**Product:** ceiling-hung delta pick-and-place robot with a rotary axis at the tool

**Who needs it**
- Builders of food-packing machines, who hang it in their own frames above open product.
- Their customers hose the line down every shift, and lose more to a stopped line than to a dear robot.

**What it must do**
- Reach a circle of 1100 mm over a height of at least 250 mm, and at least 400 mm high within the middle 500 mm.
- Carry 3 kg, gripper included, anywhere in that space. It may accelerate more gently at the rim.
- Lift 25 mm, travel 300 mm, lower 25 mm and return, 120 times a minute with 1 kg.
- Turn the tool 180 degrees either way from zero, and make a half turn in 0.5 s with 0.03 kg m² on the flange.
- Return to a taught point within 0.25 mm.

**Where it works**
- IP67, with water and detergent from all sides.
- No loose part may drop into the food.
- If power is cut, the arms must stay up. Staff must be able to free them by hand.
- A worn joint must be replaceable on the line.

**What it fits**
- A level machine frame. With the tool at the top of the full-width space, the tool face lies no more than 900 mm below the frame.
- Tool face to ISO 9409-1-31.5-4-M5.
- 200 V three-phase supply, with no more than 3.5 kW of motors. Controller and drives stand in the builder's cabinet.
- Mass up to 85 kg, lifted by hoist.

**Business**
- 150 a year.
- A premium product: cost matters, but after uptime and hygiene.
- Processes and suppliers are open.

**Design reasoning**

**Reach, and what it asks of the joints**

I start with the circle of 1100 mm. The drive axes sit 228 mm from the centre and the platform's balls 62.5 mm. With the platform at the far rim, an arm and its rods must span 550 + 228 − 62.5 = 715.5 mm sideways. At 910 mm below the drives that is 1158 mm in a straight line. An arm of 335 mm and rods of 840 mm give 1175 mm, so 17 mm is left before they lie straight.

The rod length is squeezed from both sides. When the platform moves 550 mm along a drive axis, the rods lean asin(550/840) = 41 degrees sideways. A 740 mm rod would lean 48 degrees, and the socket's rim would meet the throat of the ball stud. A 1000 mm rod needs the arm 48 degrees above level at the near rim, even with the workspace hung as low as the brief allows. With 840 mm the arm rises 41 degrees for a space 300 mm high. I set the soft limits at 45 up and 113 down.

A 41 degree lean rules out ordinary closed rod-end bearings. I use open joints: a 14 mm ball in a half socket, free to 42 degrees, with a spring at each end of a pair of rods pulling both sockets on. Each spring is fitted 7.4 mm longer than its free length and pulls about 73 N. A pair can be spread by hand and taken off, which also answers the service need.

**Motor and gear ratio**

Half a cycle lasts 0.25 s. A smooth 300 mm traverse then peaks at 2 × 0.3/0.25 = 2.4 m/s and 2π × 0.3/0.25² = 30 m/s². At the top of the space, near its centre, an arm turns up to 2.7 rad for each metre of travel, so it needs 370 deg/s. A 3000 rpm motor on 50:1 gives only 360. I take 33:1, which gives 545 deg/s.

With 1 kg of load, 1.7 kg of platform and half the rods, 3.5 kg moves. That takes 106 N, or 26 Nm at the arm in line with it. The motor's rotor counts as ½ × 0.85 × 0.0245² × 33² = 0.28 kg m² at the arm, and arm and rods add 0.12. At 81 rad/s² this costs another 32 Nm. The short lifts come on top where they blend in. A 1000 W servo gives 3.18 × 33 × 0.9 = 94 Nm continuously and 280 Nm at its peak, and the planetary reducer is rated for 108 and 300. Its flange runs in its own crossed-roller bearing, so the arm's hub bolts straight onto it. Each arm motor has a spring brake, with a release button on the underside of its cover.

Peak torque puts 280/0.335/2 = 418 N into each rod when rod and arm stand square, and more at flatter angles. At 600 N, friction in a socket (0.12 × 600 = 72 N) would about equal the spring, and a rod could work off its ball. The controller must therefore cap a rod at 300 N (the model still notes 600), where friction is 0.12 × 300 = 36 N against the 73 × cos 41° = 55 N that still seats a socket when the rods lean furthest. The fast cycle near the centre needs about 100 N by my estimate. At a stud's 6 mm neck, 12.75 mm from the ball's centre, the cap bends with 300 × 12.75/21.2 = 180 MPa. The studs are 420 stainless at 48 HRC, which yields at 1250.

**Turning the tool**

A telescopic shaft from the base would keep the rotary motor off the platform. It would have to stretch from about 610 to 1100 mm, with a sliding joint above the food. I put a 100 W servo and a 21:1 reducer on the platform instead, and accept 0.73 kg more to swing. The half turn needs 720 deg/s and 0.03 × 79 = 2.4 Nm. The axis gives 855 deg/s and 5.5 Nm.

The price is two cables to a moving platform. Hung free they would snag, so they run through the alpha arm and down inside one rod each. The rods are carbon tubes, 17 mm outside and 14 inside, which take a 6 mm cable. Each weighs 88 g, where aluminium of the same section would weigh 146. At the alpha hub, each line crosses the joint in a 385 mm loop with a plug at both ends, so the piece that flexes most is renewed from outside.

**Body and arms at 150 a year**

The base joins three upright ring seats, three mounting wings and a hollow core. A weldment would have seams and crevices in the wash, and milling it from solid would waste most of the block. I sand cast it in A356-T6 with cores, then mill the seats. It hangs by six M12 bolts on a 380 mm circle.

Each arm is a cast, hollow A356 shell closed by a 6 mm milled plate, with a gasket in the seam. The motor-side elbow stud passes through the plate into the shell, so the rod's pull does not work the seam. Platform, hubs and adapters are milled 6061. Studs, sockets and rod ends are turned.

Hard tooling is kept for shapes that nothing else gives well: the motor covers and the platform's hood in PC-ABS, the spring covers in polypropylene, and the boots, caps, gaskets and buffers in rubber.

**Water out, parts in**

The motors stand in closed covers. Each cover's lip enters a channel in the base, and its O-ring groove is milled so that no parting line crosses the seal. The 2.5 mm cord has at most 2.05 mm of room, an 18% squeeze. A membrane vent lets the cover breathe when it is hosed cold. The reducer output runs in an 85 mm lip seal held by a stainless ring. The tool shaft has two lip seals with grease between them.

The tool flange's clamp lies in a closed notch in the shaft, so a flange with slightly slack screws cannot slide off. The pins that hold each stop buffer are grooved to bite into the hub. The hard stops meet that rubber buffer 1.4 degrees beyond the soft limits. I estimate 7 kN at a full-speed overrun, which bends the hardened stop pin with about 620 MPa.

**Putting it together**

The base gets its lid and cable stay first, then stop pins, seal rings, reducers and motors. The arms are closed on the bench, with alpha wired while it lies open, then bolted to the reducers. Covers slide on over the motors, followed by caps and boots. The platform is built as a unit. Last, the rods are set on their balls, the springs are hooked in, their covers are clipped on and the rotary axis's cables are plugged in. A 5 mm pin through the hub into the base holds each arm level for zeroing.

**Against the brief**

- Workspace: met, with 1100 mm over 300 mm of height (250 asked) and 580 mm over 450 mm (500 over 400).
- Height below the frame: met. At the top the tool face is 610 + 50 + 113 = 773 mm down, of 900 allowed.
- 3 kg everywhere: not shown yet, and only with a limit. At the lower rim I estimate that a side force is multiplied 5.5 times into one rod, so the controller holds 3 kg to 9 m/s² there. With platform and half the rods 5.5 kg moves, which puts 5.5 × 9 × 5.5 = 272 N into that rod and leaves 28 N of its cap. Weight and a turning tool have to be worked out against that, and the limit lowered to suit. The brief allows gentler acceleration at the rim.
- 120 cycles a minute: not shown. Near the centre the traverse alone takes 370 of 545 deg/s and 58 of 280 Nm; the path with its lifts has still to be worked out. Motor heating is to be tested.
- Rotary axis: met, 180 degrees each way, with 855 deg/s and 5.5 Nm against 720 and 2.4.
- Repeatability of 0.25 mm: to be tested. One arc minute of lost motion in a reducer is already 0.1 mm at the elbow, so a limit must go into its order.
- IP67: to be tested. Detergent: missed by top plate, platform, tool flange, hubs and arm plates, whose bare aluminium needs a coating against alkaline cleaners.
- No dropped parts: provided for at flange, clamp and pins. The clipped and stretched-on covers are to be tested.
- Holding without power: provided on all three arms, brake torque to be tested. The rotary axis has no brake.
- Release by hand: missed in a power cut. The buttons need 24 V from the cabinet, so the builder must still agree to back up that supply, or the brakes need a hand lever.
- Joint replacement on the line: provided for, time to be tested.
- Tool face: met, four M5 on 31.5 mm, with the standard's 20 mm recess and 5 mm dowel hole.
- Supply: met, 200 V and 3.1 kW of 3.5.
- Mass: met, 75 kg of 85, with three eyebolts for the hoist.
- 150 a year: the processes suit it. Cost: not costed.

Some weak spots remain. At 45 degrees up, the elbow centres stand 335 × sin 45° − 113 = 124 mm above the mounting face, so the builder's frame must be open there, which he has yet to confirm. In an emergency stop the brakes and not the controller set the force in the rods, so a rod could still work off its ball and let the platform fall. That force has to be worked out; above 300 N each joint needs a catch, which isn't drawn. Before release the sockets must be tried at 300 N wet and worn, and in an emergency stop. Caps and boots hold only by their stretch, and need a band if hosing can shift them. The gripper's air hose is left to the builder: its way past elbow and wrist has still to be worked out, and the model doesn't have it.

design.py (build123d, millimetres) builds the pieces and their assembly, and ends with product, the parts list, where each made piece names the folder of its shop programs. Its other words: bodies: what moves as one, the first standing still; joins: how the copies of a body hold; joints: a tree, each at 0 in the pose drawn; loops: pins that close a linkage; couples: gears, screws, belts and cables; springs: their two ends; order: each copy with the way it comes from, and how far; show: about six seconds of the product at work; stands: false if it is held, hung or bolted down; mounted: what a wall, door or bench holds; yearly: how many are made in a year; spec: the ratings, loads, sizes and flows of such a product; drives: what moves each axis; tools: tool points with their payload; harnesses: wires and cables with their ends, holds and runs, cut to length. Part 1 of 4:

FILE: design.py
"""Ceiling-hung IP67 delta robot: 1100 mm workspace, 3 kg, rotary axis on the platform."""
import math
from functools import cache

from build123d import *


# ---------------------------------------------------------------- skeleton
ARMS = {"alpha": 30, "beta": 150, "gamma": 270}
SHOULDER_R, ARM_L, ROD_L, PLATFORM_R, PAIR = 228, 335, 840, 62.5, 125
RAISED = 14
LIMIT_UP, LIMIT_DOWN = 45, 113  # from level: 1100 across from 610 to 910 below the drives, 580 across down to 1060
ARM_RATIO, THETA_RATIO = 33, 21
ELBOW_R = SHOULDER_R + ARM_L * math.cos(math.radians(RAISED))
PLATFORM_Z = 50  # the lower balls above the tool flange's face
ELBOW_Z = PLATFORM_Z + math.sqrt(ROD_L**2 - (ELBOW_R - PLATFORM_R) ** 2)
AXIS_Z = ELBOW_Z - ARM_L * math.sin(math.radians(RAISED))

# ---------------------------------------------------------------- threads and fits
PITCH = {3: 0.5, 4: 0.7, 5: 0.8, 6: 1, 8: 1.25, 10: 1.5, 12: 1.75}
TAP_DRILL = {3: 2.5, 4: 3.3, 5: 4.2, 6: 5, 8: 6.8, 10: 8.5, 12: 10.2}
CLEAR = {3: 3.4, 4: 4.5, 5: 5.5, 6: 6.6, 8: 9, 10: 11, 12: 14}
CAP_HEAD = {3: (5.5, 2.5), 4: (7, 3), 5: (8.5, 4), 6: (10, 5), 8: (13, 6), 10: (16, 8)}  # ISO 4762: head, key
BUTTON_HEAD = {3: (5.7, 1.65, 2), 5: (9.5, 2.75, 3)}  # ISO 7380: head, height, key
SUNK_HEAD = 2.24  # ISO 10642: head over thread
PANEL_THREAD, PANEL_PITCH = 12, 1.5  # of sockets and vents
DEPTH = {"reducer": 20, "ring": 6.2, "eyebolt": 20, "lid": 10, "small": 7, "motor": 18, "cover": 11, "plug": 15,
         "arm screw": 12, "stud": 16, "cap stud": 13.5, "pillar": 10, "earth": 10, "housing": 9, "clamp": 9, "stop": 11,
         "hood": 9}  # of blind threads
LEAD_IN, PLAY, TIGHT, DOWEL_PLAY, REAM_ROOM = 0.5, 0.04, 0.09, 0.02, 0.6
SEAL_TIGHT, RUBBER_TIGHT = 0.25, 0.5  # shaft seals, and grommets and plugs, over their bores
CORD, GROOVE_W, GROOVE_H = 1.5, 2, 1.15  # O-rings between machined faces
WIDE_CORD, WIDE_GROOVE_W, WIDE_GROOVE_H = 2.5, 3.4, 1.85  # O-rings under covers

# ---------------------------------------------------------------- base: x along an arm, z up from the drive axes
SEAT_ARM_FACE, SEAT_MOTOR_FACE = 73, 116  # from the arm's middle plane
SEAT_BOTTOM, SEAT_TOP, SEAT_OUT, SEAT_LOW_R, SEAT_HIGH_R, SEAT_CROWN_R, SEAT_EDGE = -85, 109, 324, 82, 125, 50, 8
NOTCH_R, NOTCH_LINE, FLANK_R = 36, 110, 40
WING_R, WING_LINE, WING_UNDER, WING_TOP, WING_EDGE, WING_CORNER, WING_END, COVE_R = 248, 108, 94, 110, 4, 18, 84, 15
PAD_TOP, PAD_R = 113, 229
PAD_PLAN = [(0, -100), (0, -190), (60, -260), (260, -260), (260, -97), (138, -97), (120, -120), (70, -70)]
VAULT_APEX, VAULT_TOP, DISH_R, DISH_TOP, DISH_CROWN_R, DISH_KNUCKLE_R = 87, 3, 104, 30, 220, 28  # a 45 degree vault that ends in a dish
WELL_D, WELL_FLOOR, WELL_R = 184, 48, 15
LOBE, LOBE_ANGLE, LOBE_W, LOBE_R = [(62, 56), (124, -10), (142, -10), (142, 88), (62, 88)], -41, 28, 9  # the well reaches into each seat's root
MOUNT_R, MOUNT_BOLTS, MOUNT_THREADS = 190, (-60, -80), (-50, -70)
EYEBOLT_AT, EYEBOLT_BOSS, EYEBOLT_L = (122, -81), 26, 17
LID_D, LID_T, LID_SEAT, LID_PCD, LID_ORING = 224, 4, 108, 206, 190
EARTH_AT, EARTH_WASHER, LUG_GAP = (-15, -142), (5.3, 10, 0.6), 1  # the base's own earth, under the gamma wing
STAY_AT, STAY_T, STAY_W, STAY_H, STAY_FLANGE, STAY_SHELF = 164, 4, 48, 50, 28, 51  # holds the theta feeds under the beta wing
STAY_PITCH, STAY_SCREW_Y, STAY_SOCKET_Y, STAY_ACCESS, STAY_CORNER = 26, 20, 39.5, 9, 6
STAY_ARM, STAY_BAR, STAY_TIE = (14, 34), (20, 10), 7  # arm: from, to under the wing
NAMEPLATE, NAMEPLATE_AT, NAMEPLATE_SCREWS = (70, 38, 0.5), (28, -155), 60

# ---------------------------------------------------------------- arm drive: x outward, y up, z from the arm toward the motor
PILOT_D, POCKET_H, POCKET_SQUARE, POCKET_R = 115, 8, 122, 20
WEB_BORE, WEB_BACK, WEB_SCREW_SEAT = 96, 83, 78  # the seat's front wall, to which the seal ring is screwed from behind
CHANNEL_H, CHANNEL_PLAY, CHANNEL_LEAD = 8.5, 0.15, (1.8, 20)  # takes the cover's lip; lead-in: deep, degrees
REDUCER_FACE, REDUCER_NOSE, REDUCER_BACK = 53, 84, 143
REDUCER_SEAT = SEAT_MOTOR_FACE - POCKET_H
REDUCER_SQUARE, REDUCER_CORNERS, REDUCER_FLANGE_T, REDUCER_PCD = 120, 152, 13, 135
OUTPUT_D, OUTPUT_PCD, OUTPUT_PILOT, OUTPUT_PILOT_H, OUTPUT_LEAD = 85, 60, 32, 4, (2.3, 4)  # lead-in for the lip: high, long
ROLLER_BEARING, ROLLER_BEARING_AT = (70, 100, 13), 88  # bore, outside, width
ANNULUS_D, SUN_D, REDUCER_WALL, INPUT_BEARING = 92, 20, 15, (30, 47, 9)
RING_D, RING_T, RING_EDGE = 120, 10, 1
RING_SPIGOT, RING_PLAY, RING_BORE, RING_PCD, RING_ORING = 3, 0.1, 88, 107, 114
OUTPUT_SEAL = (OUTPUT_D, 100, 7)  # its lip faces the wash water, and runs in food-grade grease
STOP_R, STOP_ANGLES, STOP_D, STOP_L, STOP_FOOT, STOP_COLLAR, STOP_ROOT_R = 70, (-5, 195), 13, 23, 16, 10, 1
STOP_SEAT = 32  # bedded this deep in the base in anaerobic sealant, and drawn in by a screw from the motor's side
STOP_HOLE, STOP_DRILL, DRILL_POINT = STOP_SEAT - 0.5, STOP_FOOT - 0.2, 118
ZERO_PLACE, ZERO_D, ZERO_DEPTH = (81, 23), 5, 10  # a pin through the lug into the base holds an arm level for zeroing
ADAPTER_SQUARE, ADAPTER_BORE, ADAPTER_PCD, ADAPTER_WEB, ADAPTER_WELL = 110, 60, 78, 20, 11
CLAMP_Z, CLAMP_Y, CLAMP_D, CLAMP_W, CLAMP_SEAT = 182, 16, 48, 16, 6
MOTOR_FACE, MOTOR_L, MOTOR_SQUARE, MOTOR_CORNERS, MOTOR_FLANGE_T = 206, 168, 100, 135, 10
MOTOR_PILOT, MOTOR_PILOT_H, MOTOR_PCD, MOTOR_SHAFT, MOTOR_SHAFT_L = 95, 3, 115, 19, 55
ADAPTER_L = MOTOR_FACE - REDUCER_BACK
MOTOR_BEARING, MOTOR_BEARINGS_AT = (20, 47, 14), (0, 88)  # 6204
STATOR, BRAKE, ENCODER = (50, 88, 18, 84), (24, 80, 106, 130), (20.2, 56, 136, 156)  # bore, outside, from, to
ENCODER_BOARD = (0, 60, 156, 157.6)
POWER_Z, SIGNAL_Z, POWER_MOUTH, SIGNAL_MOUTH = 272, 352, 84, 60
POWER_BARREL, POWER_PLUG_L, SIGNAL_BARREL, SIGNAL_PLUG_H, SIGNAL_PLUG_L = 30, 42, 18, 9, 18
POWER_RING, SIGNAL_RING, COUPLING_PITCH = 8, 6, 1  # the plugs' coupling rings screw onto the barrels

# ---------------------------------------------------------------- motor cover: z from the ring seat
# z, inner side, outer side, half height, inner corner, outer corner
COVER_ROWS = [(0, -101, 82, 71, 12, 58), (79, -99, 81, 70, 12, 57), (102, -93, 77, 64, 27, 54), (300, -90, 74, 60, 27, 52)]
COVER_WALL, COVER_END_R, COVER_LIP, COVER_PLAY, COVER_BEAD = 3.5, 20, 8, 0.25, (1.5, 3)
COVER_CORD, COVER_GROOVE = 2.5, (3.4, 1.65)  # fitted with silicone grease; squeezed 18% when the lip lies on the channel's inner wall
COVER_FLAT, COVER_LAND, COVER_SLOT, PRY_NOTCH = 70.3, (36, 16), 7.5, (12, 1.5)  # milled seats of the bolts and the button
GATE_AT, GATE_PIP = (-15, 0), (5, 0.5)
COVER_BOLT_Z, COVER_BOLT_X, PILLAR_L, PILLAR_AF, PILLAR_THREAD = 151, 9, 12, 13, 8  # broad pillars seat the plastic
SEALING_WASHER = (5.3, 14, 1)
COLLAR_D, COLLAR_ROOT, COLLAR_END, COLLAR_DRAFT = 70, 93, 118, 0.6
BUTTON_AT, BUTTON_HOLE, BUTTON_SEAT, BUTTON_L = (-75, 142), 22.3, 32, 28
VENT_AF, VENT_H, VENT_L, VENT_SEAT = 17, 7, 10, 22  # opposite the button, where the wing shelters it
LEAD_CLIP, LEAD_CLIP_AT, RELEASE_CABLE = (14, 1.5, 5), (-26, 226), 5  # clip: foot, its thickness, height of the cable
CAP_D, CAP_L, CAP_CHAMFER, RUBBER_WALL = 75, 37, 4, 2.2  # caps and the boots' cuffs are 78.5 across once they are on
CUFF_BORE, CUFF_L = 66.6, COLLAR_END - COLLAR_ROOT  # silicone of 70 Shore A, stretched 5% onto the plain collars
BOOT_ROWS = [(26, CUFF_BORE / 2 + RUBBER_WALL), (48, 44.5), (65, 35), (81, 45), (97, 33), (111, 40), (126, 20.4)]  # along, radius
BOOT_L, BRACKET_AT, BRACKET_D, BRACKET_T = 139, 128, 38.4, 6
BEAD_BORE, BEAD_W = 33.4, 2  # two beads in a boot's neck shut in the bracket and the duct's end collar
BOOT_BEND = [(26, 0), (50, 12), (82, 14), (102, 27), (126, 52)]  # along, degrees upward
BOOT_FILL = 3  # rubber fills the last fold this deep on the inside of the bend, where its flanks close up
DUCT_D, DUCT_BORE, DUCT_BEND_R, DUCT_L, DUCT_PITCH, DUCT_DIP = 36.5, 29, 72, 76, 4, 2
DUCT_GROOVE = 35.2  # behind the duct's end collar; the two stretch the boot's bead and neck by 5%
COIL_AT, COIL_R, COIL_DROP, COIL_LAY = 117, 52, 4, 6.2  # the spare theta feed hangs round the beta boot
BRACKET_GRIP = 0.9  # hole over cable
BRACKET_HOLES = {"power": (-4.5, 0, 11), "encoder": (4.5, -7.5, 6), "release": (4.5, 7.5, RELEASE_CABLE)}  # x, y, cable

# ---------------------------------------------------------------- upper arm: x from the drive axis to the elbow
HUB_R, TIP_R, TIP_HALF, SEAM_Z, ARM_PLATE_T = 46, 13.5, 35, 20, 6
ARM_BACK_R, ARM_BELLY_R, ARM_BROW_R, ARM_BROW_Y = 435, 420, 16, 12
TIP_BOSS_X = 316
SCOOP, SCOOP_H = [(42, -44), (50, -8), (72, 34), (112, 51), (192, 46), (268, 22), (296, 2), (304, -22)], 10
ARM_WALL, ARM_DRAFT, ARM_EDGE, HUB_OPENING = 5, 1.5, 3, 78
LUG_R, LUG_W, LUG_SLOT, LUG_SLOT_FROM, LUG_CORNER = 87, 64, 34, 48, 7  # a fork that holds the buffer
LUG_TRACK, LUG_TRACK_Z = 15, 39  # the stop pins pass through notches in its cheeks
LUG_ANGLE = (sum(STOP_ANGLES) + LIMIT_DOWN - LIMIT_UP) / 2  # the buffer meets a stop pin 1.4 degrees past each soft limit
BUFFER, BUFFER_AT = (24, 33, 25), (68, 43.5)  # wide, high, thick; its middle: out, z
BUFFER_PLATE_T, BUFFER_PIN, BUFFER_PIN_PITCH, BUFFER_PIN_DROP = 5, (5, 60), 12, 10.5
HUB_DOWEL, HUB_DOWEL_ANGLE = (6, 40), 30  # clocks arm and hub to the reducer's flange
HUB_PLAY = 0.1  # of the hub's pilot in the reducer, so that pilot and dowel enter together
SHELL_DOWEL, SHELL_DOWEL_OUT, SHELL_DOWEL_R, TIP_DOWEL = (4, 10), 3, 39, (339, 9)  # two of them locate the plate on the shell
DOWEL_SLOT = 1  # the plate takes the one at the tip in a slot that is this much longer than wide
ARM_SCREWS, ARM_BOSS_D = [(32, 51), (49, -19), (135, 65), (135, 6), (235, 55), (235, 12), (303, 2)], 13
ARM_RIB_R, ARM_RIB_ANGLES, ARM_RIB_W = 32, (150, 210), 11  # two more screws hold the shell behind the drive axis
HUB_ORING, PLATE_ORING, HUB_WASHER = 73, 82, (8.4, 16, 1.6)  # the ring on the plate runs outside the ribs' screws
ARM_GASKET_W, ARM_GASKET_T, ARM_REBATE = 3.5, 1.6, 1.2
ARM_GROOVE, ARM_TONGUE = (2, 1.5), (2.1, 1)  # wide, deep: a closed groove in the plate grips the gasket's tongue
HUB_CAP_D, HUB_CAP_T, HUB_CAP_SPIGOT = 89, 5, 5
HUB_SOCKET_R, HUB_SOCKET_ANGLES, HUB_SOCKET_SEAT = 26.5, (122, 168), 18  # seen on the cap
HUB_CAP_PLAY, HUB_CAP_ORING, CAP_PILLAR_AF, CAP_PILLAR_STUD = 0.2, 75, 8, 14
HUB_CAP_BOSS, CAP_STUD_L, CAP_STUD_Z = (14, 15), 65, 33  # boss: across, height
CAP_PILLAR_L = SEAM_Z + TIP_HALF - HUB_CAP_SPIGOT
ARM_SOCKET_AT, ARM_SOCKET_SEAT = (283, 26), (22, 4.5)  # seat of the nut in the shell: across, wall
ARM_EARTH_AT, TIE_POST_AT, TIE_POST_D, TIE_SLANT = (322, 19), (218, 30), 8, 25  # a cable crosses each side of the post aslant

# ---------------------------------------------------------------- ball joints, rods and spring units
BALL_D, STUD_NECK, STUD_COLLAR, STUD_AF, STUD_HEX_H, STUD_THREAD_L = 14, 6, 10, 12, 3.5, 14
STUD_L = PAIR / 2 - TIP_HALF
STUD_FLANGE = (16, 2)  # at the elbows: 86 MPa on the casting from 20 Nm, 130 with 600 N in the rod
STUD_SHANK, STUD_HOLE, STUD_ORING, STUD_RECESS = TIP_HALF - SEAM_Z, 8.4, (8, 1), (10.8, 0.75)
RELIEF_D, RELIEF_L, RELIEF_R = 6.2, 2.5, 1  # behind an M8 thread
HEAD_R, END_D, END_L, END_FLAT, END_FLAT_L, END_RUNOUT = 12.25, 21, 66, 2.5, 17, 5
TUBE_D, TUBE_BORE, TUBE_START, GLUE_GAP = 17, 14, 50, 0.2
SOCKET_STEPS = ((17, 5), (13, 8.5))  # across, depth behind the ball's centre
CUP_D = BALL_D + 0.16  # pressing in closes it by a tenth
DUST_POCKET = (5, 7.1)  # across, depth; the replacement jig pushes on its closed floor
PLUG_D, PLUG_H, PLUG_SHANK = 7.5, 3.5, 3
PIN_AT, PIN_D, PIN_L, PIN_FLAT, PIN_FLAT_L, SCALLOP_R = 36, 5, 28, 8.5, 13, 5
BUSH_BORE, BUSH_D, BUSH_FLANGE_D, BUSH_FLANGE_T, BUSH_L, BUSH_GAP = 5.1, 7.5, 10, 1.9, 3.9, 0.1
LINK_T, LINK_W, LINK_EYE, LINK_TAIL, LINK_CRANK_AT, LINK_CRANK, LINK_BEND_R = 1.2, 7.5, 14, 26, 34, 30, 1.2
BLOCK_X, BLOCK_L, BLOCK_W, BLOCK_H = 29.5, 7, 14, 9
TONGUE_L, TONGUE_W, TONGUE_T, HOOK_HOLE = 6.5, 8, 4, 3
LINK_OFFSET = PIN_FLAT + BUSH_GAP + BUSH_FLANGE_T - BLOCK_W / 2
SPRING_D, SPRING_WIRE, SPRING_COILS, SPRING_LOOP = 14.2, 2.2, 12, 5.8  # the end loops are drawn in to this bore, which shortens their lever
SPRING_FREE, SPRING_L = (SPRING_COILS + 3) * SPRING_WIRE + 2 * SPRING_LOOP, 2 * BLOCK_X - BLOCK_L  # over the loops: free, fitted
HOOK_X = (SPRING_L - HOOK_HOLE) / 2
SHROUD, SHROUD_R, SHROUD_WALL, SHROUD_SPLIT, SHROUD_DRAFT, SLOT_DRAFT = (65.4, 26, 20.2), 7, 1.5, 3, 1, 0.2
SHROUD_SLOTS, SHROUD_DROP = ((BLOCK_W + 2 * LINK_T + 0.4, BLOCK_H + 0.4), (22.9, 6)), 2.6  # blocks and screw heads slide out through the ends
CLIP_L, CLIP_T, CLIP_TIP, CLIP_BARB = 10, 1, 6.2, 0.6
PORT_ANGLE, PORT_D, GROMMET_D, GROMMET_SEAT, GROMMET_L = 42, 7, 8.5, 5, 14  # the seat is a closed ring for its first 6 mm
THETA_CABLE = 6

# ---------------------------------------------------------------- platform: x toward alpha, z up from the balls
PLATFORM_T, PLATFORM_D, PLATFORM_CORNER, PLATFORM_EDGE = 13, 100, 7, 1
DECK = PLATFORM_T / 2
THETA_SQUARE, THETA_PCD, THETA_PILOT, THETA_OUT_D, THETA_OUT_PCD, THETA_OUT_Z = 40, 46, 36, 24, 18, -4
THETA_MOTOR_Z, THETA_MOTOR_L, THETA_MOTOR_PILOT, THETA_SHAFT, THETA_SHAFT_L, THETA_FLANGE_T = 55, 92, 30, 8, 25, 6
THETA_SET_SCREWS, THETA_HUB_D, THETA_WINDOW, THETA_CORNERS, THETA_GEARS_TOP, THETA_OUTLET = (36, 42), 18, 14, 54, 24, 10
THETA_BEARING, THETA_MOTOR_BEARING, THETA_BEARINGS_AT = (THETA_OUT_D, 33, 7), (THETA_SHAFT, 19, 6), (0, 58)
THETA_STATOR, THETA_ENCODER, THETA_BOARD = (20, 34, 8, 56), (8.2, 30, 68, 84), (0, 32, 84, 85.6)
THETA_LEADS = (107, 127)  # where the motor's and the encoder's leads come out
SPACER_D, SPACER_T, SPACER_PCD, SPACER_BORE, SHAFT_PILOT_H, COUNTERBORE = 32, 8, 25, 8, 3, (7.5, 4.5)
SPACER_THREAD, SPACER_DRILL = 5.75, 6.5  # blind, so that no water gets round the large seal
SHAFT_FLANGE_D, SHAFT_FLANGE_T, JOURNAL_D, JOURNAL_LEAD = 31, 3, 15, (0.75, 2.5)  # lead-in for the lip: high, long
SHAFT_END_D, SHAFT_END_L, SHAFT_FLAT, SHAFT_NOTCH, SHAFT_KEY_HOLE = 12, 15.5, 4.5, 11, 3
HOUSING_D, HOUSING_H, HOUSING_CHAMFER, HOUSING_PCD, HOUSING_ROOM = 66, 21.5, 6.5, 55, (35, 13.5)
LARGE_SEAL, SMALL_SEAL = (SPACER_D, 42, 5), (JOURNAL_D, 24, 5)
HOUSING_ORING, HOOD_ORING, HOUSING_HOLE, HOUSING_SPIGOT = 61, 75, 4.3, (48, 2)  # the spigot centres the seals on the shaft
HOUSING_RECESS, THETA_SCREW_SEAT = 2.3, 0
TOOL_TOP, TOOL_H, TOOL_DISC, TOOL_GAP, TOOL_SCREW_Y, TOOL_SCREW_SEAT, CLAMP_H = -30, 20, 9, 1, 10, 8.5, 10.7
TOOL_D, TOOL_PCD, TOOL_RECESS, TOOL_DOWEL = 40, 31.5, (20, 4), 5  # ISO 9409-1-31.5-4-M5
SLEEVE_BORE, SLEEVE_LIP, SLEEVE_WALL = 39, 14.6, 1.2  # stretched on
HOOD_R, HOOD_TOP, HOOD_WALL, HOOD_EDGE, HOOD_DRAFT, HOOD_FLANGE, HOOD_SCREW_R = 38, 154, 2.5, 12, 0.75, (49, 4), 44.5
HOOD_SCREWS, HOOD_SLEEVE = (0, 75, 120, 180, 240, 285), (3.2, 5, HOOD_FLANGE[1])  # steel sleeves take the screws' load
HOOD_SLEEVE_HEAD = (8, 1)  # holds the flange down on its O-ring, with 4 MPa
HOOD_FOOT = DECK + HOOD_FLANGE[1]
HOOD_NOSE, HOOD_NOSE_R, HOOD_NOSE_FROM, HOOD_NOSE_TO = (50, 29), 14, 46, 88  # nose: reach, half width
HOOD_PEAK = (48, 10)  # the nose narrows at the top, where the alpha rods lean in at the workspace's rim
HOOD_LAP, HOOD_GLUE = 7, 0.05
HOOD_SOCKET, HOOD_BOSS = (19, 64), (31, 27, 1.5)  # socket: along the nose's side, up; boss: foot, top, height
PANEL_FLANGE, PANEL_BODY, SOCKET_NUT, ANGLE_PLUG = (17, 2), 9, (15, 3), (13, 13, 20)  # angled plug: across, height of its cable, length
PANEL_HOLE, PANEL_ORING, PANEL_GROOVE = 12.1, (13, 1), (1.4, 0.75)
HUB_PLUG_TURNS, BASE_PLUG_TURN = (15, 20), 30  # the way that their cables leave
HUB_BODIES = (PANEL_BODY, 22)  # the signal socket is the long pattern, so that the two loops swing side by side
MOULDED_NECK = (9, 9)  # grips the feed behind a base socket: across, from the wall
PLUG_NOSES = {"power": (9, 5), "signal": (8, 5)}


# ================================================================ sketches and features that many pieces share
def polar(r, angle):
    return r * math.cos(math.radians(angle)), r * math.sin(math.radians(angle))


def circle_of(pcd, count, start=0):
    return [polar(pcd / 2, start + 360 * k / count) for k in range(count)]


def turned(point, angle):
    return polar(math.hypot(*point), math.degrees(math.atan2(point[1], point[0])) + angle)


def half_section(*points):
    """The outline (radius, z) of a round piece, ready to revolve."""
    with BuildSketch(Plane.XZ) as sketch:
        with BuildLine():
            Polyline(*points, close=True)
        make_face()
    return sketch.sketch


def cut_square(side, corners, z=0):
    """A square flange with its corners turned off."""
    with BuildSketch(Plane.XY.offset(z)) as sketch:
        Rectangle(side, side)
        Circle(corners / 2, mode=Mode.INTERSECT)
    return sketch.sketch


def disc(d, z0, z1, at=((0, 0),), plane=Plane.XY, mode=Mode.ADD):
    """Adds round stock between two levels of a plane."""
    with Locations(*[plane.location * Pos(x, y, (z0 + z1) / 2) for x, y in at]):
        Cylinder(d / 2, abs(z1 - z0), mode=mode)


def bore(d, z0, z1, at=((0, 0),), plane=Plane.XY):
    disc(d, z0, z1, at, plane, Mode.SUBTRACT)


def drill_depth(m, thread):
    return thread + 3 * PITCH[m]


def tapped(m, z0, z1, at, plane=Plane.XY):
    """Blind threads from z0 to z1, with the drilled hole that runs on behind them."""
    bore(m, z0, z1, at, plane)
    bore(TAP_DRILL[m], z0, z0 + math.copysign(drill_depth(m, abs(z1 - z0)), z1 - z0), at, plane)


def reamed(d, z0, z1, at, plane=Plane.XY):
    """Blind reamed holes, with the drilled hole that runs on behind them."""
    bore(d, z0, z1, at, plane)
    bore(round(d - 0.2, 1), z0, z1 + math.copysign(REAM_ROOM, z1 - z0), at, plane)


def oring_groove(d, cord=CORD, width=GROOVE_W):
    """Inner and outer diameter of the face groove for an O-ring of that bore."""
    return d + cord - width, d + cord + width


def rims(part, d, *levels):
    """The circular edges of that diameter at those heights."""
    return [e for e in part.edges().filter_by(GeomType.CIRCLE) if abs(e.radius - d / 2) < 0.001 and any(abs(e.arc_center.Z - z) < 0.001
                                                                                                        for z in levels)]


def corners_near(sketch, *points):
    return [sketch.vertices().sort_by_distance((*p, 0))[0] for p in points]


def creases(part):
    """The edges at which two faces meet at an angle."""
    faces = {}
    for face in part.faces():
        for edge in face.edges():
            faces.setdefault(edge, []).append(face)
    return [e for e, f in faces.items() if len(f) == 2 and f[0].normal_at(e @ 0.5).get_angle(f[1].normal_at(e @ 0.5)) > 5]


ALONG_X = Plane.YZ  # places are (y, z), levels are x
ALONG_Y = Plane.ZX  # places are (z, x), levels are y
THIRDS = (0, 120, 240)
DRIVE = Pos(SHOULDER_R, 0, 0) * Rot(90, 0, 0)  # a drive's frame in the base
STOPS_AT, RING_SCREWS, ZERO_AT = [polar(STOP_R, a) for a in STOP_ANGLES], circle_of(RING_PCD, 6, 30), turned(ZERO_PLACE, LUG_ANGLE)
HUB_DOWEL_AT, CAP_SCREWS = polar(OUTPUT_PCD / 2, HUB_DOWEL_ANGLE), circle_of(OUTPUT_PCD, 2, 90)
SHELL_DOWELS = [polar(SHELL_DOWEL_R, ARM_RIB_ANGLES[1]), TIP_DOWEL]
LUG = Rot(0, 0, LUG_ANGLE)  # in an arm: x runs out along the stop lug
BUFFER_SEAT = LUG * Pos(BUFFER_AT[0], 0, BUFFER_AT[1]) * Rot(90, 0, 0)  # z runs along its pins
BUFFER_PINS = [(s * BUFFER_PIN_PITCH / 2, -BUFFER_PIN_DROP) for s in (-1, 1)]
REDUCER_BOLTS, OUTPUT_BOLTS = circle_of(REDUCER_PCD, 4, 45), circle_of(OUTPUT_PCD, 6)
ADAPTER_BOLTS, MOTOR_BOLTS = circle_of(ADAPTER_PCD, 4, 45), circle_of(MOTOR_PCD, 4, 45)
LID_SCREWS, LID_GROOVE = circle_of(LID_PCD, 6), oring_groove(LID_ORING, WIDE_CORD, WIDE_GROOVE_W)
EARTH_HOLE = turned(EARTH_AT, THIRDS[2])
EYEBOLTS = [turned(EYEBOLT_AT, a) for a in THIRDS]
MOUNT_HOLES = [polar(MOUNT_R, a + b) for a in THIRDS for b in MOUNT_BOLTS]
MOUNT_TAPS = [polar(MOUNT_R, a + b) for a in THIRDS for b in MOUNT_THREADS]
NAMEPLATE_HOLES = [(NAMEPLATE_AT[0] + s * NAMEPLATE_SCREWS / 2, NAMEPLATE_AT[1]) for s in (-1, 1)]
STAY = Rot(0, 0, THIRDS[1]) * Plane((SHOULDER_R - COLLAR_ROOT - COIL_AT, -STAY_AT, WING_UNDER), (0, -1, 0), (0, 0, -1)).location  # in the base
STAY_HOLES, STAY_SOCKETS = ([(s * STAY_PITCH / 2, y) for s in (-1, 1)] for y in (STAY_SCREW_Y, STAY_SOCKET_Y))
CAP_SOCKETS = [polar(HUB_SOCKET_R, a) for a in HUB_SOCKET_ANGLES]
RIB_SCREWS = [polar(ARM_RIB_R, a) for a in ARM_RIB_ANGLES]
PLATE_SCREWS = ARM_SCREWS + RIB_SCREWS
THETA_MOUNT, THETA_MOTOR_BOLTS = circle_of(THETA_PCD, 2, 45), circle_of(THETA_PCD, 2, 135)
SPACER_BOLTS, SHAFT_BOLTS, HOUSING_BOLTS = circle_of(THETA_OUT_PCD, 3), circle_of(SPACER_PCD, 6, 30), circle_of(HOUSING_PCD, 6, 30)
HOOD_BOLTS, HOOD_GROOVE = [polar(HOOD_SCREW_R, a) for a in HOOD_SCREWS], oring_groove(HOOD_ORING, WIDE_CORD, WIDE_GROOVE_W)


# ================================================================ base
def pinwheel_plan():
    """The core and its three ring seats from above: each seat's motor face runs on as the core's wall."""
    c = math.cos(math.radians(30))
    notch = ((NOTCH_LINE - SEAT_ARM_FACE / 2) / c, -SEAT_ARM_FACE)
    flank = ((NOTCH_LINE + SEAT_MOTOR_FACE) / (2 * c), SEAT_MOTOR_FACE - NOTCH_LINE)
    blade = [(SEAT_OUT + 10, -SEAT_MOTOR_FACE), (SEAT_OUT + 10, -SEAT_ARM_FACE), notch, flank]
    with BuildSketch(Plane.XY.offset(SEAT_BOTTOM)) as plan:
        Polygon(*[turned(p, a) for a in THIRDS for p in blade], align=None)
        fillet(corners_near(plan, *[turned(notch, a) for a in THIRDS]), NOTCH_R)
        fillet(corners_near(plan, *[turned(flank, a) for a in THIRDS]), FLANK_R)
    return plan.sketch


def seat_surround():
    """What lies outside a ring seat's rim, in the drive's frame."""
    out, waist = SEAT_OUT - SHOULDER_R, SEAT_BOTTOM + SEAT_LOW_R
    crown = (out - SEAT_HIGH_R + math.sqrt(SEAT_HIGH_R**2 - (SEAT_TOP - waist) ** 2), SEAT_TOP)
    with BuildSketch() as seat:
        with BuildLine():
            Polyline(crown, (-60, SEAT_TOP), (-60, SEAT_BOTTOM), (out - SEAT_LOW_R, SEAT_BOTTOM))
            RadiusArc((out - SEAT_LOW_R, SEAT_BOTTOM), (out, waist), -SEAT_LOW_R)
            RadiusArc((out, waist), crown, -SEAT_HIGH_R)
        make_face()
        fillet(corners_near(seat, crown), SEAT_CROWN_R)
    with BuildSketch(Plane.XY.offset(SEAT_ARM_FACE - 1)) as surround:
        with Locations((50, 0)):
            Rectangle(140, 260)
        add(seat.sketch, mode=Mode.SUBTRACT)
    return surround.sketch


def wing_plan(z, inset=0):
    """A mounting wing: an arc outside, and a straight edge that clears the next arm."""
    line, r = WING_LINE - inset, WING_R - inset
    edge = lambda t: turned((line, t), -150)
    with BuildSketch(Plane.XY.offset(z)) as plan:
        Polygon(edge(45), edge(300), (300, -300), (300, -WING_END - inset), (0, -WING_END - inset), align=None)
        Circle(r, mode=Mode.INTERSECT)
        fillet(corners_near(plan, edge(math.sqrt(r * r - line * line)), (r, -WING_END)), WING_CORNER - inset)
    return plan.sketch


def wing():
    with BuildPart() as cove:
        with BuildSketch(ALONG_X):
            with Locations((-SEAT_MOTOR_FACE - COVE_R, WING_UNDER - COVE_R)):
                Rectangle(COVE_R + 10, COVE_R + 2, align=Align.MIN)
                Circle(COVE_R + 0.1, mode=Mode.SUBTRACT)
        extrude(amount=WING_R, both=True)
        extrude(wing_plan(0, WING_EDGE + 1), WING_TOP, mode=Mode.INTERSECT)
    with BuildPart() as part:
        extrude(wing_plan(WING_UNDER), WING_TOP - WING_UNDER)
        fillet(part.edges().filter_by(Plane.XY), WING_EDGE)
        add(cove.part)
    return part.part


def cover_section(row, inset=0.0, z=None):
    """The D-shaped outline of the motor cover."""
    level, inner, outer, half, inner_r, outer_r = row
    with BuildSketch(Plane.XY.offset(level if z is None else z)) as sketch:
        with Locations(((inner + outer) / 2, 0)):
            Rectangle(outer - inner - 2 * inset, 2 * (half - inset))
        fillet(sketch.vertices().group_by(Axis.X)[-1], outer_r - inset)
        fillet(sketch.vertices().group_by(Axis.X)[0], inner_r - inset)
    return sketch.sketch


def base_hollow():
    with BuildPart() as lobe:
        with BuildSketch(Plane.XZ) as side:
            Polygon(*LOBE, align=None)
            fillet(side.vertices(), LOBE_R + 1)
        extrude(amount=LOBE_W / 2, both=True)
        fillet(lobe.edges().filter_by(Plane.XZ), LOBE_R)
    with BuildPart() as part:
        with Locations((0, 0, WELL_FLOOR)):
            Cone(WELL_D / 2 - 2, WELL_D / 2, PAD_TOP - WELL_FLOOR, align=(Align.CENTER, Align.CENTER, Align.MIN))
        fillet(rims(part, WELL_D - 4, WELL_FLOOR), WELL_R)
        with PolarLocations(0, 3, LOBE_ANGLE):
            add(lobe.part)
    return part.part


@cache
def base_casting(stock=0):
    """The base as it leaves the sand, with stock on the pads and in the seats."""
    drives = [Rot(0, 0, a) * DRIVE for a in THIRDS]
    one_wing, surround, hollow = wing(), seat_surround(), base_hollow()
    with BuildPart() as part:
        extrude(pinwheel_plan(), SEAT_TOP - SEAT_BOTTOM)
        for drive in drives:
            extrude(drive * surround, SEAT_MOTOR_FACE - SEAT_ARM_FACE + 2, mode=Mode.SUBTRACT)
        revolve(half_section((0, VAULT_TOP), (VAULT_APEX - VAULT_TOP, VAULT_TOP), (2 * VAULT_APEX, -VAULT_APEX), (0, -VAULT_APEX)), Axis.Z,
                mode=Mode.SUBTRACT)
        fillet([e for e in creases(part.part) if math.hypot((e @ 0.5).X, (e @ 0.5).Y) > DISH_R], SEAT_EDGE)
        with BuildSketch(Plane.XZ) as dish:
            with Locations((0, DISH_TOP - DISH_CROWN_R)):
                Circle(DISH_CROWN_R)
                Rectangle(DISH_R, DISH_CROWN_R + 1, align=Align.MIN, mode=Mode.INTERSECT)
            fillet(corners_near(dish, (DISH_R, 0)), DISH_KNUCKLE_R)
        revolve(axis=Axis.Z, mode=Mode.SUBTRACT)
        with PolarLocations(0, 3):
            add(one_wing)
        with BuildSketch(Plane.XY.offset(SEAT_TOP - 4)) as pads:
            with PolarLocations(0, 3):
                Polygon(*PAD_PLAN, align=None)
            Circle(PAD_R, mode=Mode.INTERSECT)
            fillet(pads.vertices(), 6)
            with Locations(*EYEBOLTS):
                Circle(EYEBOLT_BOSS / 2)
        extrude(amount=PAD_TOP + stock - SEAT_TOP + 4)
        bore(LID_D + 2 - 2 * stock, LID_SEAT + stock, PAD_TOP + stock)
        add(hollow, mode=Mode.SUBTRACT)
        for drive in drives:
            if stock:
                disc(RING_D + 4, SEAT_ARM_FACE - stock, SEAT_ARM_FACE, plane=Plane(drive))
                extrude(drive * cover_section(COVER_ROWS[0], -COVER_BEAD[0], SEAT_MOTOR_FACE), stock)
            bore(WEB_BORE - 2 * stock, SEAT_ARM_FACE - stock, SEAT_MOTOR_FACE, plane=Plane(drive))
            bore(PILOT_D - 2 * stock, WEB_BACK + stock, SEAT_MOTOR_FACE, plane=Plane(drive))
            with BuildSketch(Plane(drive).offset(REDUCER_SEAT + stock)):
                RectangleRounded(POCKET_SQUARE - 2 * stock, POCKET_SQUARE - 2 * stock, POCKET_R - stock)
            extrude(amount=POCKET_H, mode=Mode.SUBTRACT)
    return part.part


def cover_channel():
    """The room for a cover's lip: the seal bears on its outer wall, and its inner wall backs the lip. z = 0 is the seat's motor face."""
    mouth, inner, (deep, angle) = COVER_ROWS[0], COVER_WALL + CHANNEL_PLAY, CHANNEL_LEAD
    with BuildPart() as part:
        loft([cover_section(mouth, *row) for row in ((0, -CHANNEL_H), (0, -deep), (-deep * math.tan(math.radians(angle)), 0))], ruled=True)
        loft([cover_section(mouth, *row) for row in ((inner, -CHANNEL_H), (inner, -LEAD_IN), (inner + LEAD_IN, 0))], ruled=True, mode=Mode.SUBTRACT)
    return part.part


def make_base():
    casting, channel, groove = base_casting(), cover_channel(), ring(*LID_GROOVE, LID_SEAT - WIDE_GROOVE_H, LID_SEAT)
    with BuildPart() as part:
        add(casting)
        add(groove, mode=Mode.SUBTRACT)
        for a in THIRDS:
            drive = Plane(Rot(0, 0, a) * DRIVE)
            add(drive.offset(SEAT_MOTOR_FACE) * channel, mode=Mode.SUBTRACT)
            tapped(10, REDUCER_SEAT, REDUCER_SEAT - DEPTH["reducer"], REDUCER_BOLTS, drive)
            bore(CLEAR[4], SEAT_ARM_FACE, WEB_BACK, RING_SCREWS, drive)
            bore(COUNTERBORE[0], WEB_SCREW_SEAT, WEB_BACK, RING_SCREWS, drive)
            bore(STOP_FOOT, SEAT_ARM_FACE, SEAT_ARM_FACE + STOP_HOLE, STOPS_AT, drive)
            with Locations(drive.offset(SEAT_ARM_FACE + STOP_HOLE)), Locations(*STOPS_AT):  # the pin's end is drawn into the drill's cone
                Cone(STOP_DRILL / 2, 0, STOP_DRILL / 2 / math.tan(math.radians(DRILL_POINT / 2)),
                     align=(Align.CENTER, Align.CENTER, Align.MIN), mode=Mode.SUBTRACT)
            bore(CLEAR[5], SEAT_ARM_FACE, SEAT_MOTOR_FACE, STOPS_AT, drive)
            bore(ZERO_D, SEAT_ARM_FACE, SEAT_ARM_FACE + ZERO_DEPTH, [ZERO_AT], drive)
        bore(CLEAR[12], WING_UNDER - 1, PAD_TOP, MOUNT_HOLES)
        bore(10, WING_UNDER - 1, PAD_TOP, MOUNT_TAPS)
        tapped(10, PAD_TOP, PAD_TOP - DEPTH["eyebolt"], EYEBOLTS)
        tapped(4, LID_SEAT, LID_SEAT - DEPTH["lid"], LID_SCREWS)
        tapped(3, WING_UNDER, WING_UNDER + DEPTH["small"], NAMEPLATE_HOLES)
        tapped(5, WING_UNDER, WING_UNDER + DEPTH["earth"], [EARTH_HOLE])
        tapped(4, 0, -DEPTH["lid"], STAY_HOLES, Plane(STAY))
    return part.part


def make_top_plate():
    with BuildPart() as part:
        disc(LID_D, 0, LID_T)
        with Locations(*[(*p, LID_T) for p in LID_SCREWS]):
            CounterSinkHole(CLEAR[4] / 2, 4 * SUNK_HEAD / 2, counter_sink_angle=90)
    return part.part


def make_rating_plate():
    with BuildPart() as part:
        with BuildSketch():
            RectangleRounded(*NAMEPLATE[:2], 2)
            with GridLocations(NAMEPLATE_SCREWS, 0, 2, 1):
                Circle(CLEAR[3] / 2, mode=Mode.SUBTRACT)
        extrude(amount=NAMEPLATE[2])
    return part.part


def stay_web(start, end):
    """The strip of the channel, and the arm that reaches over the boot to the bar that the feeds are tied to."""
    half, out, drop, bar = STAY_W / 2, POWER_Z - STAY_AT, WING_UNDER - COIL_R + COIL_DROP, STAY_BAR[0] / 2
    over, under = drop - STAY_BAR[1] / 2, drop + STAY_BAR[1] / 2
    ends = [(half, end), (-half, end), (-half, start), (half, start)]
    knees = [(half, STAY_ARM[0]), (out - bar, over), (out + bar, over), (out + bar, under), (out - bar, under), (half, STAY_ARM[1])]
    with BuildSketch() as web:
        Polygon(*ends, *knees, align=None)
        fillet(corners_near(web, *ends), STAY_CORNER)
        fillet(corners_near(web, *knees), 3)
        with Locations((out, over - 2), (out, under + 2)):  # notches for the ties
            Circle(STAY_TIE / 2, mode=Mode.SUBTRACT)
    return web.sketch


def make_cable_stay():
    """A channel: z = 0 lies on the wing, and the shelf carries two sockets. The screws are reached through holes in the shelf."""
    t, floor = STAY_T / 2, STAY_H - STAY_T
    with BuildPart() as part:
        extrude(Plane.XZ * stay_web(0, STAY_H), t, both=True)
        split(bisect_by=Plane.YZ.offset(STAY_W / 2))
        with BuildSketch(ALONG_X) as channel:
            Polygon((-t, 0), (STAY_FLANGE, 0), (STAY_FLANGE, STAY_T), (t, STAY_T), (t, floor), (STAY_SHELF, floor), (STAY_SHELF, STAY_H),
                    (-t, STAY_H), align=None)
            fillet(corners_near(channel, (-t, 0), (-t, STAY_H)), 2 * STAY_T)
            fillet(corners_near(channel, (t, STAY_T), (t, floor)), STAY_T)
        extrude(amount=STAY_W / 2, both=True)
        fillet(part.edges().filter_by(Axis.Z).sort_by(Axis.Y)[-4:], STAY_CORNER)
        bore(CLEAR[4], 0, STAY_T, STAY_HOLES)
        bore(STAY_ACCESS, floor, STAY_H, STAY_HOLES)
        bore(PANEL_HOLE, floor, STAY_H, STAY_SOCKETS)
    return part.part


# ================================================================ arm drive
def seal_ring_profile():
    """Radius and z of the seal ring: its outside from the front, and its inside from the back."""
    r, spigot, seal, top = RING_D / 2, (WEB_BORE - RING_PLAY) / 2, OUTPUT_SEAL[1] / 2, RING_T + RING_SPIGOT
    return ([(r - RING_EDGE, 0), (r, RING_EDGE), (r, RING_T), (spigot, RING_T), (spigot, top - LEAD_IN), (spigot - LEAD_IN, top)],
            [(RING_BORE / 2, top), (RING_BORE / 2, OUTPUT_SEAL[2]), (seal, OUTPUT_SEAL[2]), (seal, 3 * LEAD_IN), (seal + LEAD_IN, 0)])


def make_seal_ring():
    """Carries the output's lip seal, and is screwed on from inside the seat. z = 0 is its outer face."""
    (outside, inside), groove = seal_ring_profile(), ring(*oring_groove(RING_ORING), RING_T - GROOVE_H, RING_T)
    with BuildPart() as part:
        revolve(half_section(*outside, *inside), Axis.Z)
        add(groove, mode=Mode.SUBTRACT)
        tapped(4, RING_T, RING_T - DEPTH["ring"], RING_SCREWS)
    return part.part


def make_stop_pin():
    """Stands in the base, clear of the seal ring; z = 0 is the seat's face.
    A full-speed overrun bends it with 620 MPa, and presses the mouth of its seat with 130."""
    foot, top = STOP_FOOT - DOWEL_PLAY, STOP_COLLAR + STOP_L
    with BuildPart() as part:
        disc(foot, -STOP_SEAT, STOP_COLLAR)
        disc(STOP_D, STOP_COLLAR, top)
        fillet(rims(part, STOP_D, STOP_COLLAR), STOP_ROOT_R)
        chamfer(rims(part, foot, -STOP_SEAT) + rims(part, STOP_D, top), 2 * LEAD_IN)
        tapped(5, -STOP_SEAT, DEPTH["stop"] - STOP_SEAT, [(0, 0)])
    return part.part


def make_motor_adapter():
    """Joins motor and reducer, leads the motor's heat toward the base, and takes the cover's two bolts. z = 0 lies on the reducer."""
    half = ADAPTER_SQUARE / 2
    with BuildPart() as part:
        extrude(cut_square(ADAPTER_SQUARE, MOTOR_CORNERS), ADAPTER_L)
        bore(ADAPTER_BORE, 0, ADAPTER_L)
        chamfer(rims(part, ADAPTER_BORE, 0), LEAD_IN)
        bore(MOTOR_PILOT, ADAPTER_L - MOTOR_PILOT_H - 1, ADAPTER_L)
        bore(MOTOR_PILOT + 2 * GROOVE_W, ADAPTER_L - GROOVE_H, ADAPTER_L)
        bore(CLEAR[6], 0, ADAPTER_WEB, ADAPTER_BOLTS)
        bore(ADAPTER_WELL, ADAPTER_WEB, ADAPTER_L, ADAPTER_BOLTS)
        tapped(8, ADAPTER_L, ADAPTER_L - DEPTH["motor"], MOTOR_BOLTS)
        for d, floor in ((TAP_DRILL[12], 0), (12, half - DEPTH["plug"])):
            bore(d, floor, half, [(CLAMP_Y, CLAMP_Z - REDUCER_BACK)], ALONG_X)
        tapped(5, half, half - DEPTH["cover"], [(COVER_BOLT_Z - REDUCER_BACK, s * COVER_BOLT_X) for s in (-1, 1)], ALONG_Y)
    return part.part


def cover_body(inset):
    with BuildPart() as part:
        loft([cover_section(r, inset) for r in COVER_ROWS[:-1]] + [cover_section(COVER_ROWS[-1], inset, COVER_ROWS[-1][0] - inset)], ruled=True)
        fillet(part.edges().group_by(Axis.Z)[-1], COVER_END_R - inset)
    return part.part


COLLARS = [(0, z - SEAT_MOTOR_FACE) for z in (POWER_Z, SIGNAL_Z)]
COVER_BOLTS = [(COVER_BOLT_Z - SEAT_MOTOR_FACE, s * COVER_BOLT_X) for s in (-1, 1)]
BUTTON_PLACE = [(BUTTON_AT[1] - SEAT_MOTOR_FACE, BUTTON_AT[0])]


def collar_cones(d, draft):
    """Both cable collars, or their bores, from the rim to inside the cover."""
    with BuildPart() as part:
        with Locations(*[ALONG_X.location * Pos(*p, -COLLAR_END) for p in COLLARS]):
            Cone(d / 2, d / 2 + d / 2 * math.tan(math.radians(draft)), d / 2, align=(Align.CENTER, Align.CENTER, Align.MIN))
    return part.part


def cover_moulding():
    """The cover as it leaves the mould, with stock round its lip."""
    mouth = COVER_ROWS[0]
    outside, inside = cover_body(0), cover_body(COVER_WALL)
    collars, ways = collar_cones(COLLAR_D, COLLAR_DRAFT), collar_cones(COLLAR_D - 2 * COVER_WALL + 1, -COLLAR_DRAFT)
    with BuildPart() as part:
        extrude(cover_section(mouth, -COVER_BEAD[0]), COVER_BEAD[1])
        with Locations((0, mouth[3])):
            Box(PRY_NOTCH[0], 2 * COVER_WALL, 2 * PRY_NOTCH[1], mode=Mode.SUBTRACT)
        add([outside, collars])
        loft([cover_section(mouth, 0.1, -COVER_LIP), cover_section(mouth)], ruled=True)
        disc(GATE_PIP[0], COVER_ROWS[-1][0], COVER_ROWS[-1][0] + GATE_PIP[1], [GATE_AT])
        add([inside, ways], mode=Mode.SUBTRACT)
        extrude(cover_section(mouth, COVER_WALL), -COVER_LIP, mode=Mode.SUBTRACT)
    return part.part

def make_motor_cover():
    """The seal's groove is milled, so that no parting line crosses it. The bolts' slots take up the play of reducer and adapter."""
    moulding, mouth, half, land = cover_moulding(), COVER_ROWS[0], COVER_ROWS[0][3], (COVER_LIP - COVER_GROOVE[0]) / 2
    with BuildPart() as cut:
        extrude(cover_section(mouth, -1), -COVER_LIP)
        extrude(cover_section(mouth, COVER_PLAY + COVER_GROOVE[1]), -COVER_LIP, mode=Mode.SUBTRACT)
        extrude(cover_section(mouth, COVER_PLAY), -land, mode=Mode.SUBTRACT)
        extrude(cover_section(mouth, COVER_PLAY, -COVER_LIP), land, mode=Mode.SUBTRACT)
    with BuildPart() as part:
        add(moulding)
        add(cut.part, mode=Mode.SUBTRACT)
        chamfer(part.faces().sort_by(Axis.Z)[0].outer_wire().edges(), LEAD_IN)
        with BuildSketch(ALONG_Y.offset(COVER_FLAT)):
            with Locations((COVER_BOLTS[0][0], 0)):
                SlotOverall(*COVER_LAND, rotation=90)
        extrude(amount=half - COVER_FLAT, mode=Mode.SUBTRACT)
        with BuildSketch(ALONG_Y):
            with Locations(*COVER_BOLTS):
                SlotOverall(COVER_SLOT, CLEAR[5], rotation=90)
        extrude(amount=half, mode=Mode.SUBTRACT)
        bore(BUTTON_SEAT, -half, -COVER_FLAT, BUTTON_PLACE, ALONG_Y)
        bore(BUTTON_HOLE, -half, 0, BUTTON_PLACE, ALONG_Y)
        bore(VENT_SEAT, COVER_FLAT, half, BUTTON_PLACE, ALONG_Y)
        bore(PANEL_HOLE, 0, half, BUTTON_PLACE, ALONG_Y)
    return part.part


def make_collar_cap():
    r, out, top, inner = CUFF_BORE / 2, CAP_D / 2, CAP_L - RUBBER_WALL, CAP_CHAMFER / 2
    with BuildPart() as part:
        revolve(half_section((r, 0), (out, 0), (out, CAP_L - CAP_CHAMFER), (out - CAP_CHAMFER, CAP_L), (0, CAP_L), (0, top), (r - inner, top),
                             (r, top - inner)), Axis.Z)
    return part.part


def boot_station(along, bent):
    """The frame on a boot's centre line: z along it; a bent boot rises toward x."""
    place, done = Location(), 0
    for (s0, a0), (s1, a1) in zip([(0, 0)] + BOOT_BEND, BOOT_BEND if bent else []):
        run = min(along, s1) - s0
        if run > 0:
            radius = (s1 - s0) / math.radians(a1 - a0) if a1 > a0 else 0
            place *= Pos(radius, 0, 0) * Rot(0, math.degrees(run / radius), 0) * Pos(-radius, 0, 0) if radius else Pos(0, 0, run)
            done += run
    return place * Pos(0, 0, along - done)


def boot_rings(bent, inset=0.0):
    """Sections through the three folds; with the wall as inset, through the room inside."""
    flanks = []
    for (s0, r0), (s1, r1) in zip(BOOT_ROWS, BOOT_ROWS[1:]):
        middle = s0 + (s1 - s0) * (0.6 if r0 > r1 else 0.35)  # crests are rounder than valleys
        flanks.append(Edge.make_bezier((s0, r0), (middle, r0), (middle, r1), (s1, r1)))
    folds = Wire(flanks)
    rows = [folds @ (k / 36) + (folds % (k / 36)).cross(Vector(0, 0, 1)) * inset for k in range(37)]
    valley, neck, fill = BOOT_ROWS[-3][0], BOOT_ROWS[-1][0], BOOT_FILL if bent and inset else 0
    shifts = [fill / 2 * math.sin(math.pi * max(p.X - valley, 0) / (neck - valley)) for p in rows]
    return [boot_station(p.X, bent) * Rot(0, 0, 180) * Pos(e, 0, 0) * Face(Wire.make_circle(p.Y - e)) for p, e in zip(rows, shifts)]


def boot_body(bent, inset=0.0, past=0):
    rings = boot_rings(bent, inset)
    beads = [boot_station(along, bent) * ring(BEAD_BORE, BRACKET_D, -BEAD_W, end) for along, end in ((BRACKET_AT, 0), (BOOT_L, past))]
    with BuildPart() as part:
        loft(rings)
        extrude(rings[0], -BOOT_ROWS[0][0] - past)
        extrude(rings[-1], BOOT_L - BOOT_ROWS[-1][0] + past)
        if inset:
            add(beads, mode=Mode.SUBTRACT)
        else:
            disc(CAP_D, 0, CUFF_L)
    return part.part


def make_boot(bent=False):
    outside, inside = boot_body(bent), boot_body(bent, RUBBER_WALL, 1)
    with BuildPart() as part:
        add(outside)
        add(inside, mode=Mode.SUBTRACT)
    return part.part


def make_duct_boot():
    return make_boot(bent=True)


def make_cable_bracket():
    """A rubber disc that grips and seals the cables in the boot's neck."""
    with BuildPart() as part:
        disc(BRACKET_D, 0, BRACKET_T)
        for x, y, d in BRACKET_HOLES.values():
            bore(BRACKET_GRIP * d, 0, BRACKET_T, [(x, y)])
    return part.part


# ================================================================ upper arm
def touching_arc(radius, inside, end, end_r):
    """The ends of an arc that arches upward from the hub's circle to a circle at the tip."""
    sign, span = (-1 if inside else 1), math.hypot(*end)
    near, far = radius + sign * HUB_R, radius + sign * end_r
    swing = math.degrees(math.acos((near**2 + span**2 - far**2) / (2 * near * span)))
    centre = Vector(turned(end, -swing)) * near / span
    return [centre + (Vector(p) - centre).normalized() * radius for p in ((0, 0), end)]


def arm_outline(z=0.0, inset=0.0):
    nose = ARM_L + TIP_R
    back, brow = touching_arc(ARM_BACK_R, True, (nose - ARM_BROW_R, ARM_BROW_Y), ARM_BROW_R)
    belly, chin = touching_arc(ARM_BELLY_R, False, (ARM_L, 0), TIP_R)
    with BuildSketch(Plane.XY.offset(z)) as sketch:
        with BuildLine():
            ThreePointArc(back, (-HUB_R, 0), belly)
            RadiusArc(belly, chin, ARM_BELLY_R)
            RadiusArc(chin, (nose, 0), -TIP_R)
            Line((nose, 0), (nose, ARM_BROW_Y))
            RadiusArc((nose, ARM_BROW_Y), brow, -ARM_BROW_R)
            RadiusArc(brow, back, -ARM_BACK_R)
        make_face()
        if inset:
            offset(amount=-inset)
    return sketch.sketch


def stop_lug_plan(z):
    """The hub with the fork that holds the buffer."""
    with BuildSketch(Plane.XY.offset(z)) as plan:
        with Locations(polar(LUG_R / 2, LUG_ANGLE)):
            RectangleRounded(LUG_R, LUG_W, 4, rotation=LUG_ANGLE)
        with Locations(polar(LUG_R, LUG_ANGLE)):
            RectangleRounded(2 * (LUG_R - LUG_SLOT_FROM), LUG_SLOT, LUG_CORNER, rotation=LUG_ANGLE, mode=Mode.SUBTRACT)
        Circle(HUB_R)
        root = math.sqrt(HUB_R**2 - LUG_W**2 / 4)
        fillet(corners_near(plan, *[turned((root, s * LUG_W / 2), LUG_ANGLE) for s in (-1, 1)]), LUG_CORNER)
    return plan.sketch


def make_buffer_plate(thick=BUFFER_PLATE_T):
    """Spreads a stop pin's push over the whole buffer, and slides on the two pins; the other plate rests on its cheek of the fork."""
    with BuildPart() as part:
        with BuildSketch():
            RectangleRounded(*BUFFER[:2], 2)
        extrude(amount=thick)
        bore(CLEAR[5], 0, thick, BUFFER_PINS)
    return part.part


def make_stop_buffer():
    """80 Shore A, 1 mm tight between its plates. Takes the 32 J of motor, arm, platform and payload at full speed in 12 mm, with 7 kN."""
    return make_buffer_plate(BUFFER[2])


def make_arm_hub():
    """Sits between the reducer's flange and the arm, and carries the stop lug."""
    low, pilot, nose = SEAM_Z + ARM_PLATE_T, OUTPUT_PILOT - PLAY, OUTPUT_PILOT - HUB_PLAY
    grooves = [ring(*oring_groove(d), z, z + GROOVE_H) for d, z in ((PLATE_ORING, low), (HUB_ORING, REDUCER_FACE - GROOVE_H))]
    track = ring(2 * STOP_R - LUG_TRACK, 2 * STOP_R + LUG_TRACK, LUG_TRACK_Z, REDUCER_FACE)
    with BuildPart() as part:
        extrude(stop_lug_plan(low), REDUCER_FACE - low)
        add(track, mode=Mode.SUBTRACT)
        disc(nose, REDUCER_FACE, REDUCER_FACE + OUTPUT_PILOT_H)
        disc(pilot, low - OUTPUT_PILOT_H, low)
        chamfer(rims(part, nose, REDUCER_FACE + OUTPUT_PILOT_H) + rims(part, pilot, low - OUTPUT_PILOT_H), LEAD_IN)
        bore(CLEAR[8], low, REDUCER_FACE, OUTPUT_BOLTS)
        add(grooves, mode=Mode.SUBTRACT)
        bore(HUB_DOWEL[0], low, REDUCER_FACE, [HUB_DOWEL_AT])
        bore(ZERO_D, low, REDUCER_FACE, [ZERO_AT])
        bore(BUFFER_PIN[0], -LUG_W, LUG_W, BUFFER_PINS, Plane(BUFFER_SEAT))
        tapped(5, low, low + DEPTH["pillar"], CAP_SCREWS)
        tapped(6, low - OUTPUT_PILOT_H, low - OUTPUT_PILOT_H + DEPTH["cap stud"], [(0, 0)])
    return part.part


def tip_boss_plan(z):
    outline = arm_outline()
    with BuildSketch(Plane.XY.offset(z)) as plan:
        add(outline)
        with Locations((TIP_BOSS_X, 0)):
            Rectangle(100, 100, align=(Align.MIN, Align.CENTER), mode=Mode.INTERSECT)
    return plan.sketch


def tip_dowel_slot():
    """Points at the other dowel: it holds the plate's angle on the shell, and leaves the dowels' distance free."""
    (x0, y0), (x1, y1) = SHELL_DOWELS
    with BuildSketch(Plane.XY.offset(SEAM_Z)) as sketch:
        with Locations(TIP_DOWEL):
            SlotCenterToCenter(DOWEL_SLOT, SHELL_DOWEL[0] + DOWEL_PLAY, rotation=math.degrees(math.atan2(y1 - y0, x1 - x0)))
    return sketch.sketch


def make_arm_plate(wired=False):
    """The elbow stud passes through its tip and clamps it to the shell, so that the rod's pull doesn't work the seam."""
    top, rebate = SEAM_Z + ARM_PLATE_T, SEAM_Z + ARM_REBATE
    with BuildPart() as part:
        extrude(arm_outline(rebate), ARM_PLATE_T - ARM_REBATE)
        extrude(arm_outline(rebate, ARM_GASKET_W - ARM_GROOVE[0]), ARM_GROOVE[1], mode=Mode.SUBTRACT)
        extrude(arm_outline(SEAM_Z, ARM_GASKET_W), ARM_REBATE + ARM_GROOVE[1])
        extrude(tip_boss_plan(top), TIP_HALF - top)
        bore(OUTPUT_PILOT, SEAM_Z, top)
        bore(CLEAR[8], SEAM_Z, top, OUTPUT_BOLTS)
        bore(CLEAR[5], SEAM_Z, top, CAP_SCREWS)
        bore(HUB_DOWEL[0] + DOWEL_PLAY, SEAM_Z, top, [HUB_DOWEL_AT])
        reamed(SHELL_DOWEL[0] + DOWEL_PLAY, SEAM_Z, SEAM_Z + SHELL_DOWEL_OUT + LEAD_IN, SHELL_DOWELS[:1])
        extrude(tip_dowel_slot(), SHELL_DOWEL_OUT + LEAD_IN, mode=Mode.SUBTRACT)
        bore(STUD_HOLE, SEAM_Z, TIP_HALF, [(ARM_L, 0)])
        bore(STUD_RECESS[0], TIP_HALF - STUD_RECESS[1], TIP_HALF, [(ARM_L, 0)])
        with Locations(*[(*p, top) for p in PLATE_SCREWS]):
            CounterSinkHole(CLEAR[5] / 2, 5 * SUNK_HEAD / 2, ARM_PLATE_T, 90)
        if wired:
            bore(PANEL_HOLE, SEAM_Z, top, [ARM_SOCKET_AT])
            tapped(5, SEAM_Z, SEAM_Z + DEPTH["earth"], [ARM_EARTH_AT])
    return part.part


def make_wired_arm_plate():
    return make_arm_plate(wired=True)


def make_arm_gasket():
    with BuildPart() as part:
        extrude(arm_outline(), ARM_GASKET_T)
        extrude(arm_outline(ARM_GASKET_T, ARM_GASKET_W - ARM_TONGUE[0]), ARM_TONGUE[1])
        extrude(arm_outline(0, ARM_GASKET_W), ARM_GASKET_T + ARM_TONGUE[1], mode=Mode.SUBTRACT)
    return part.part
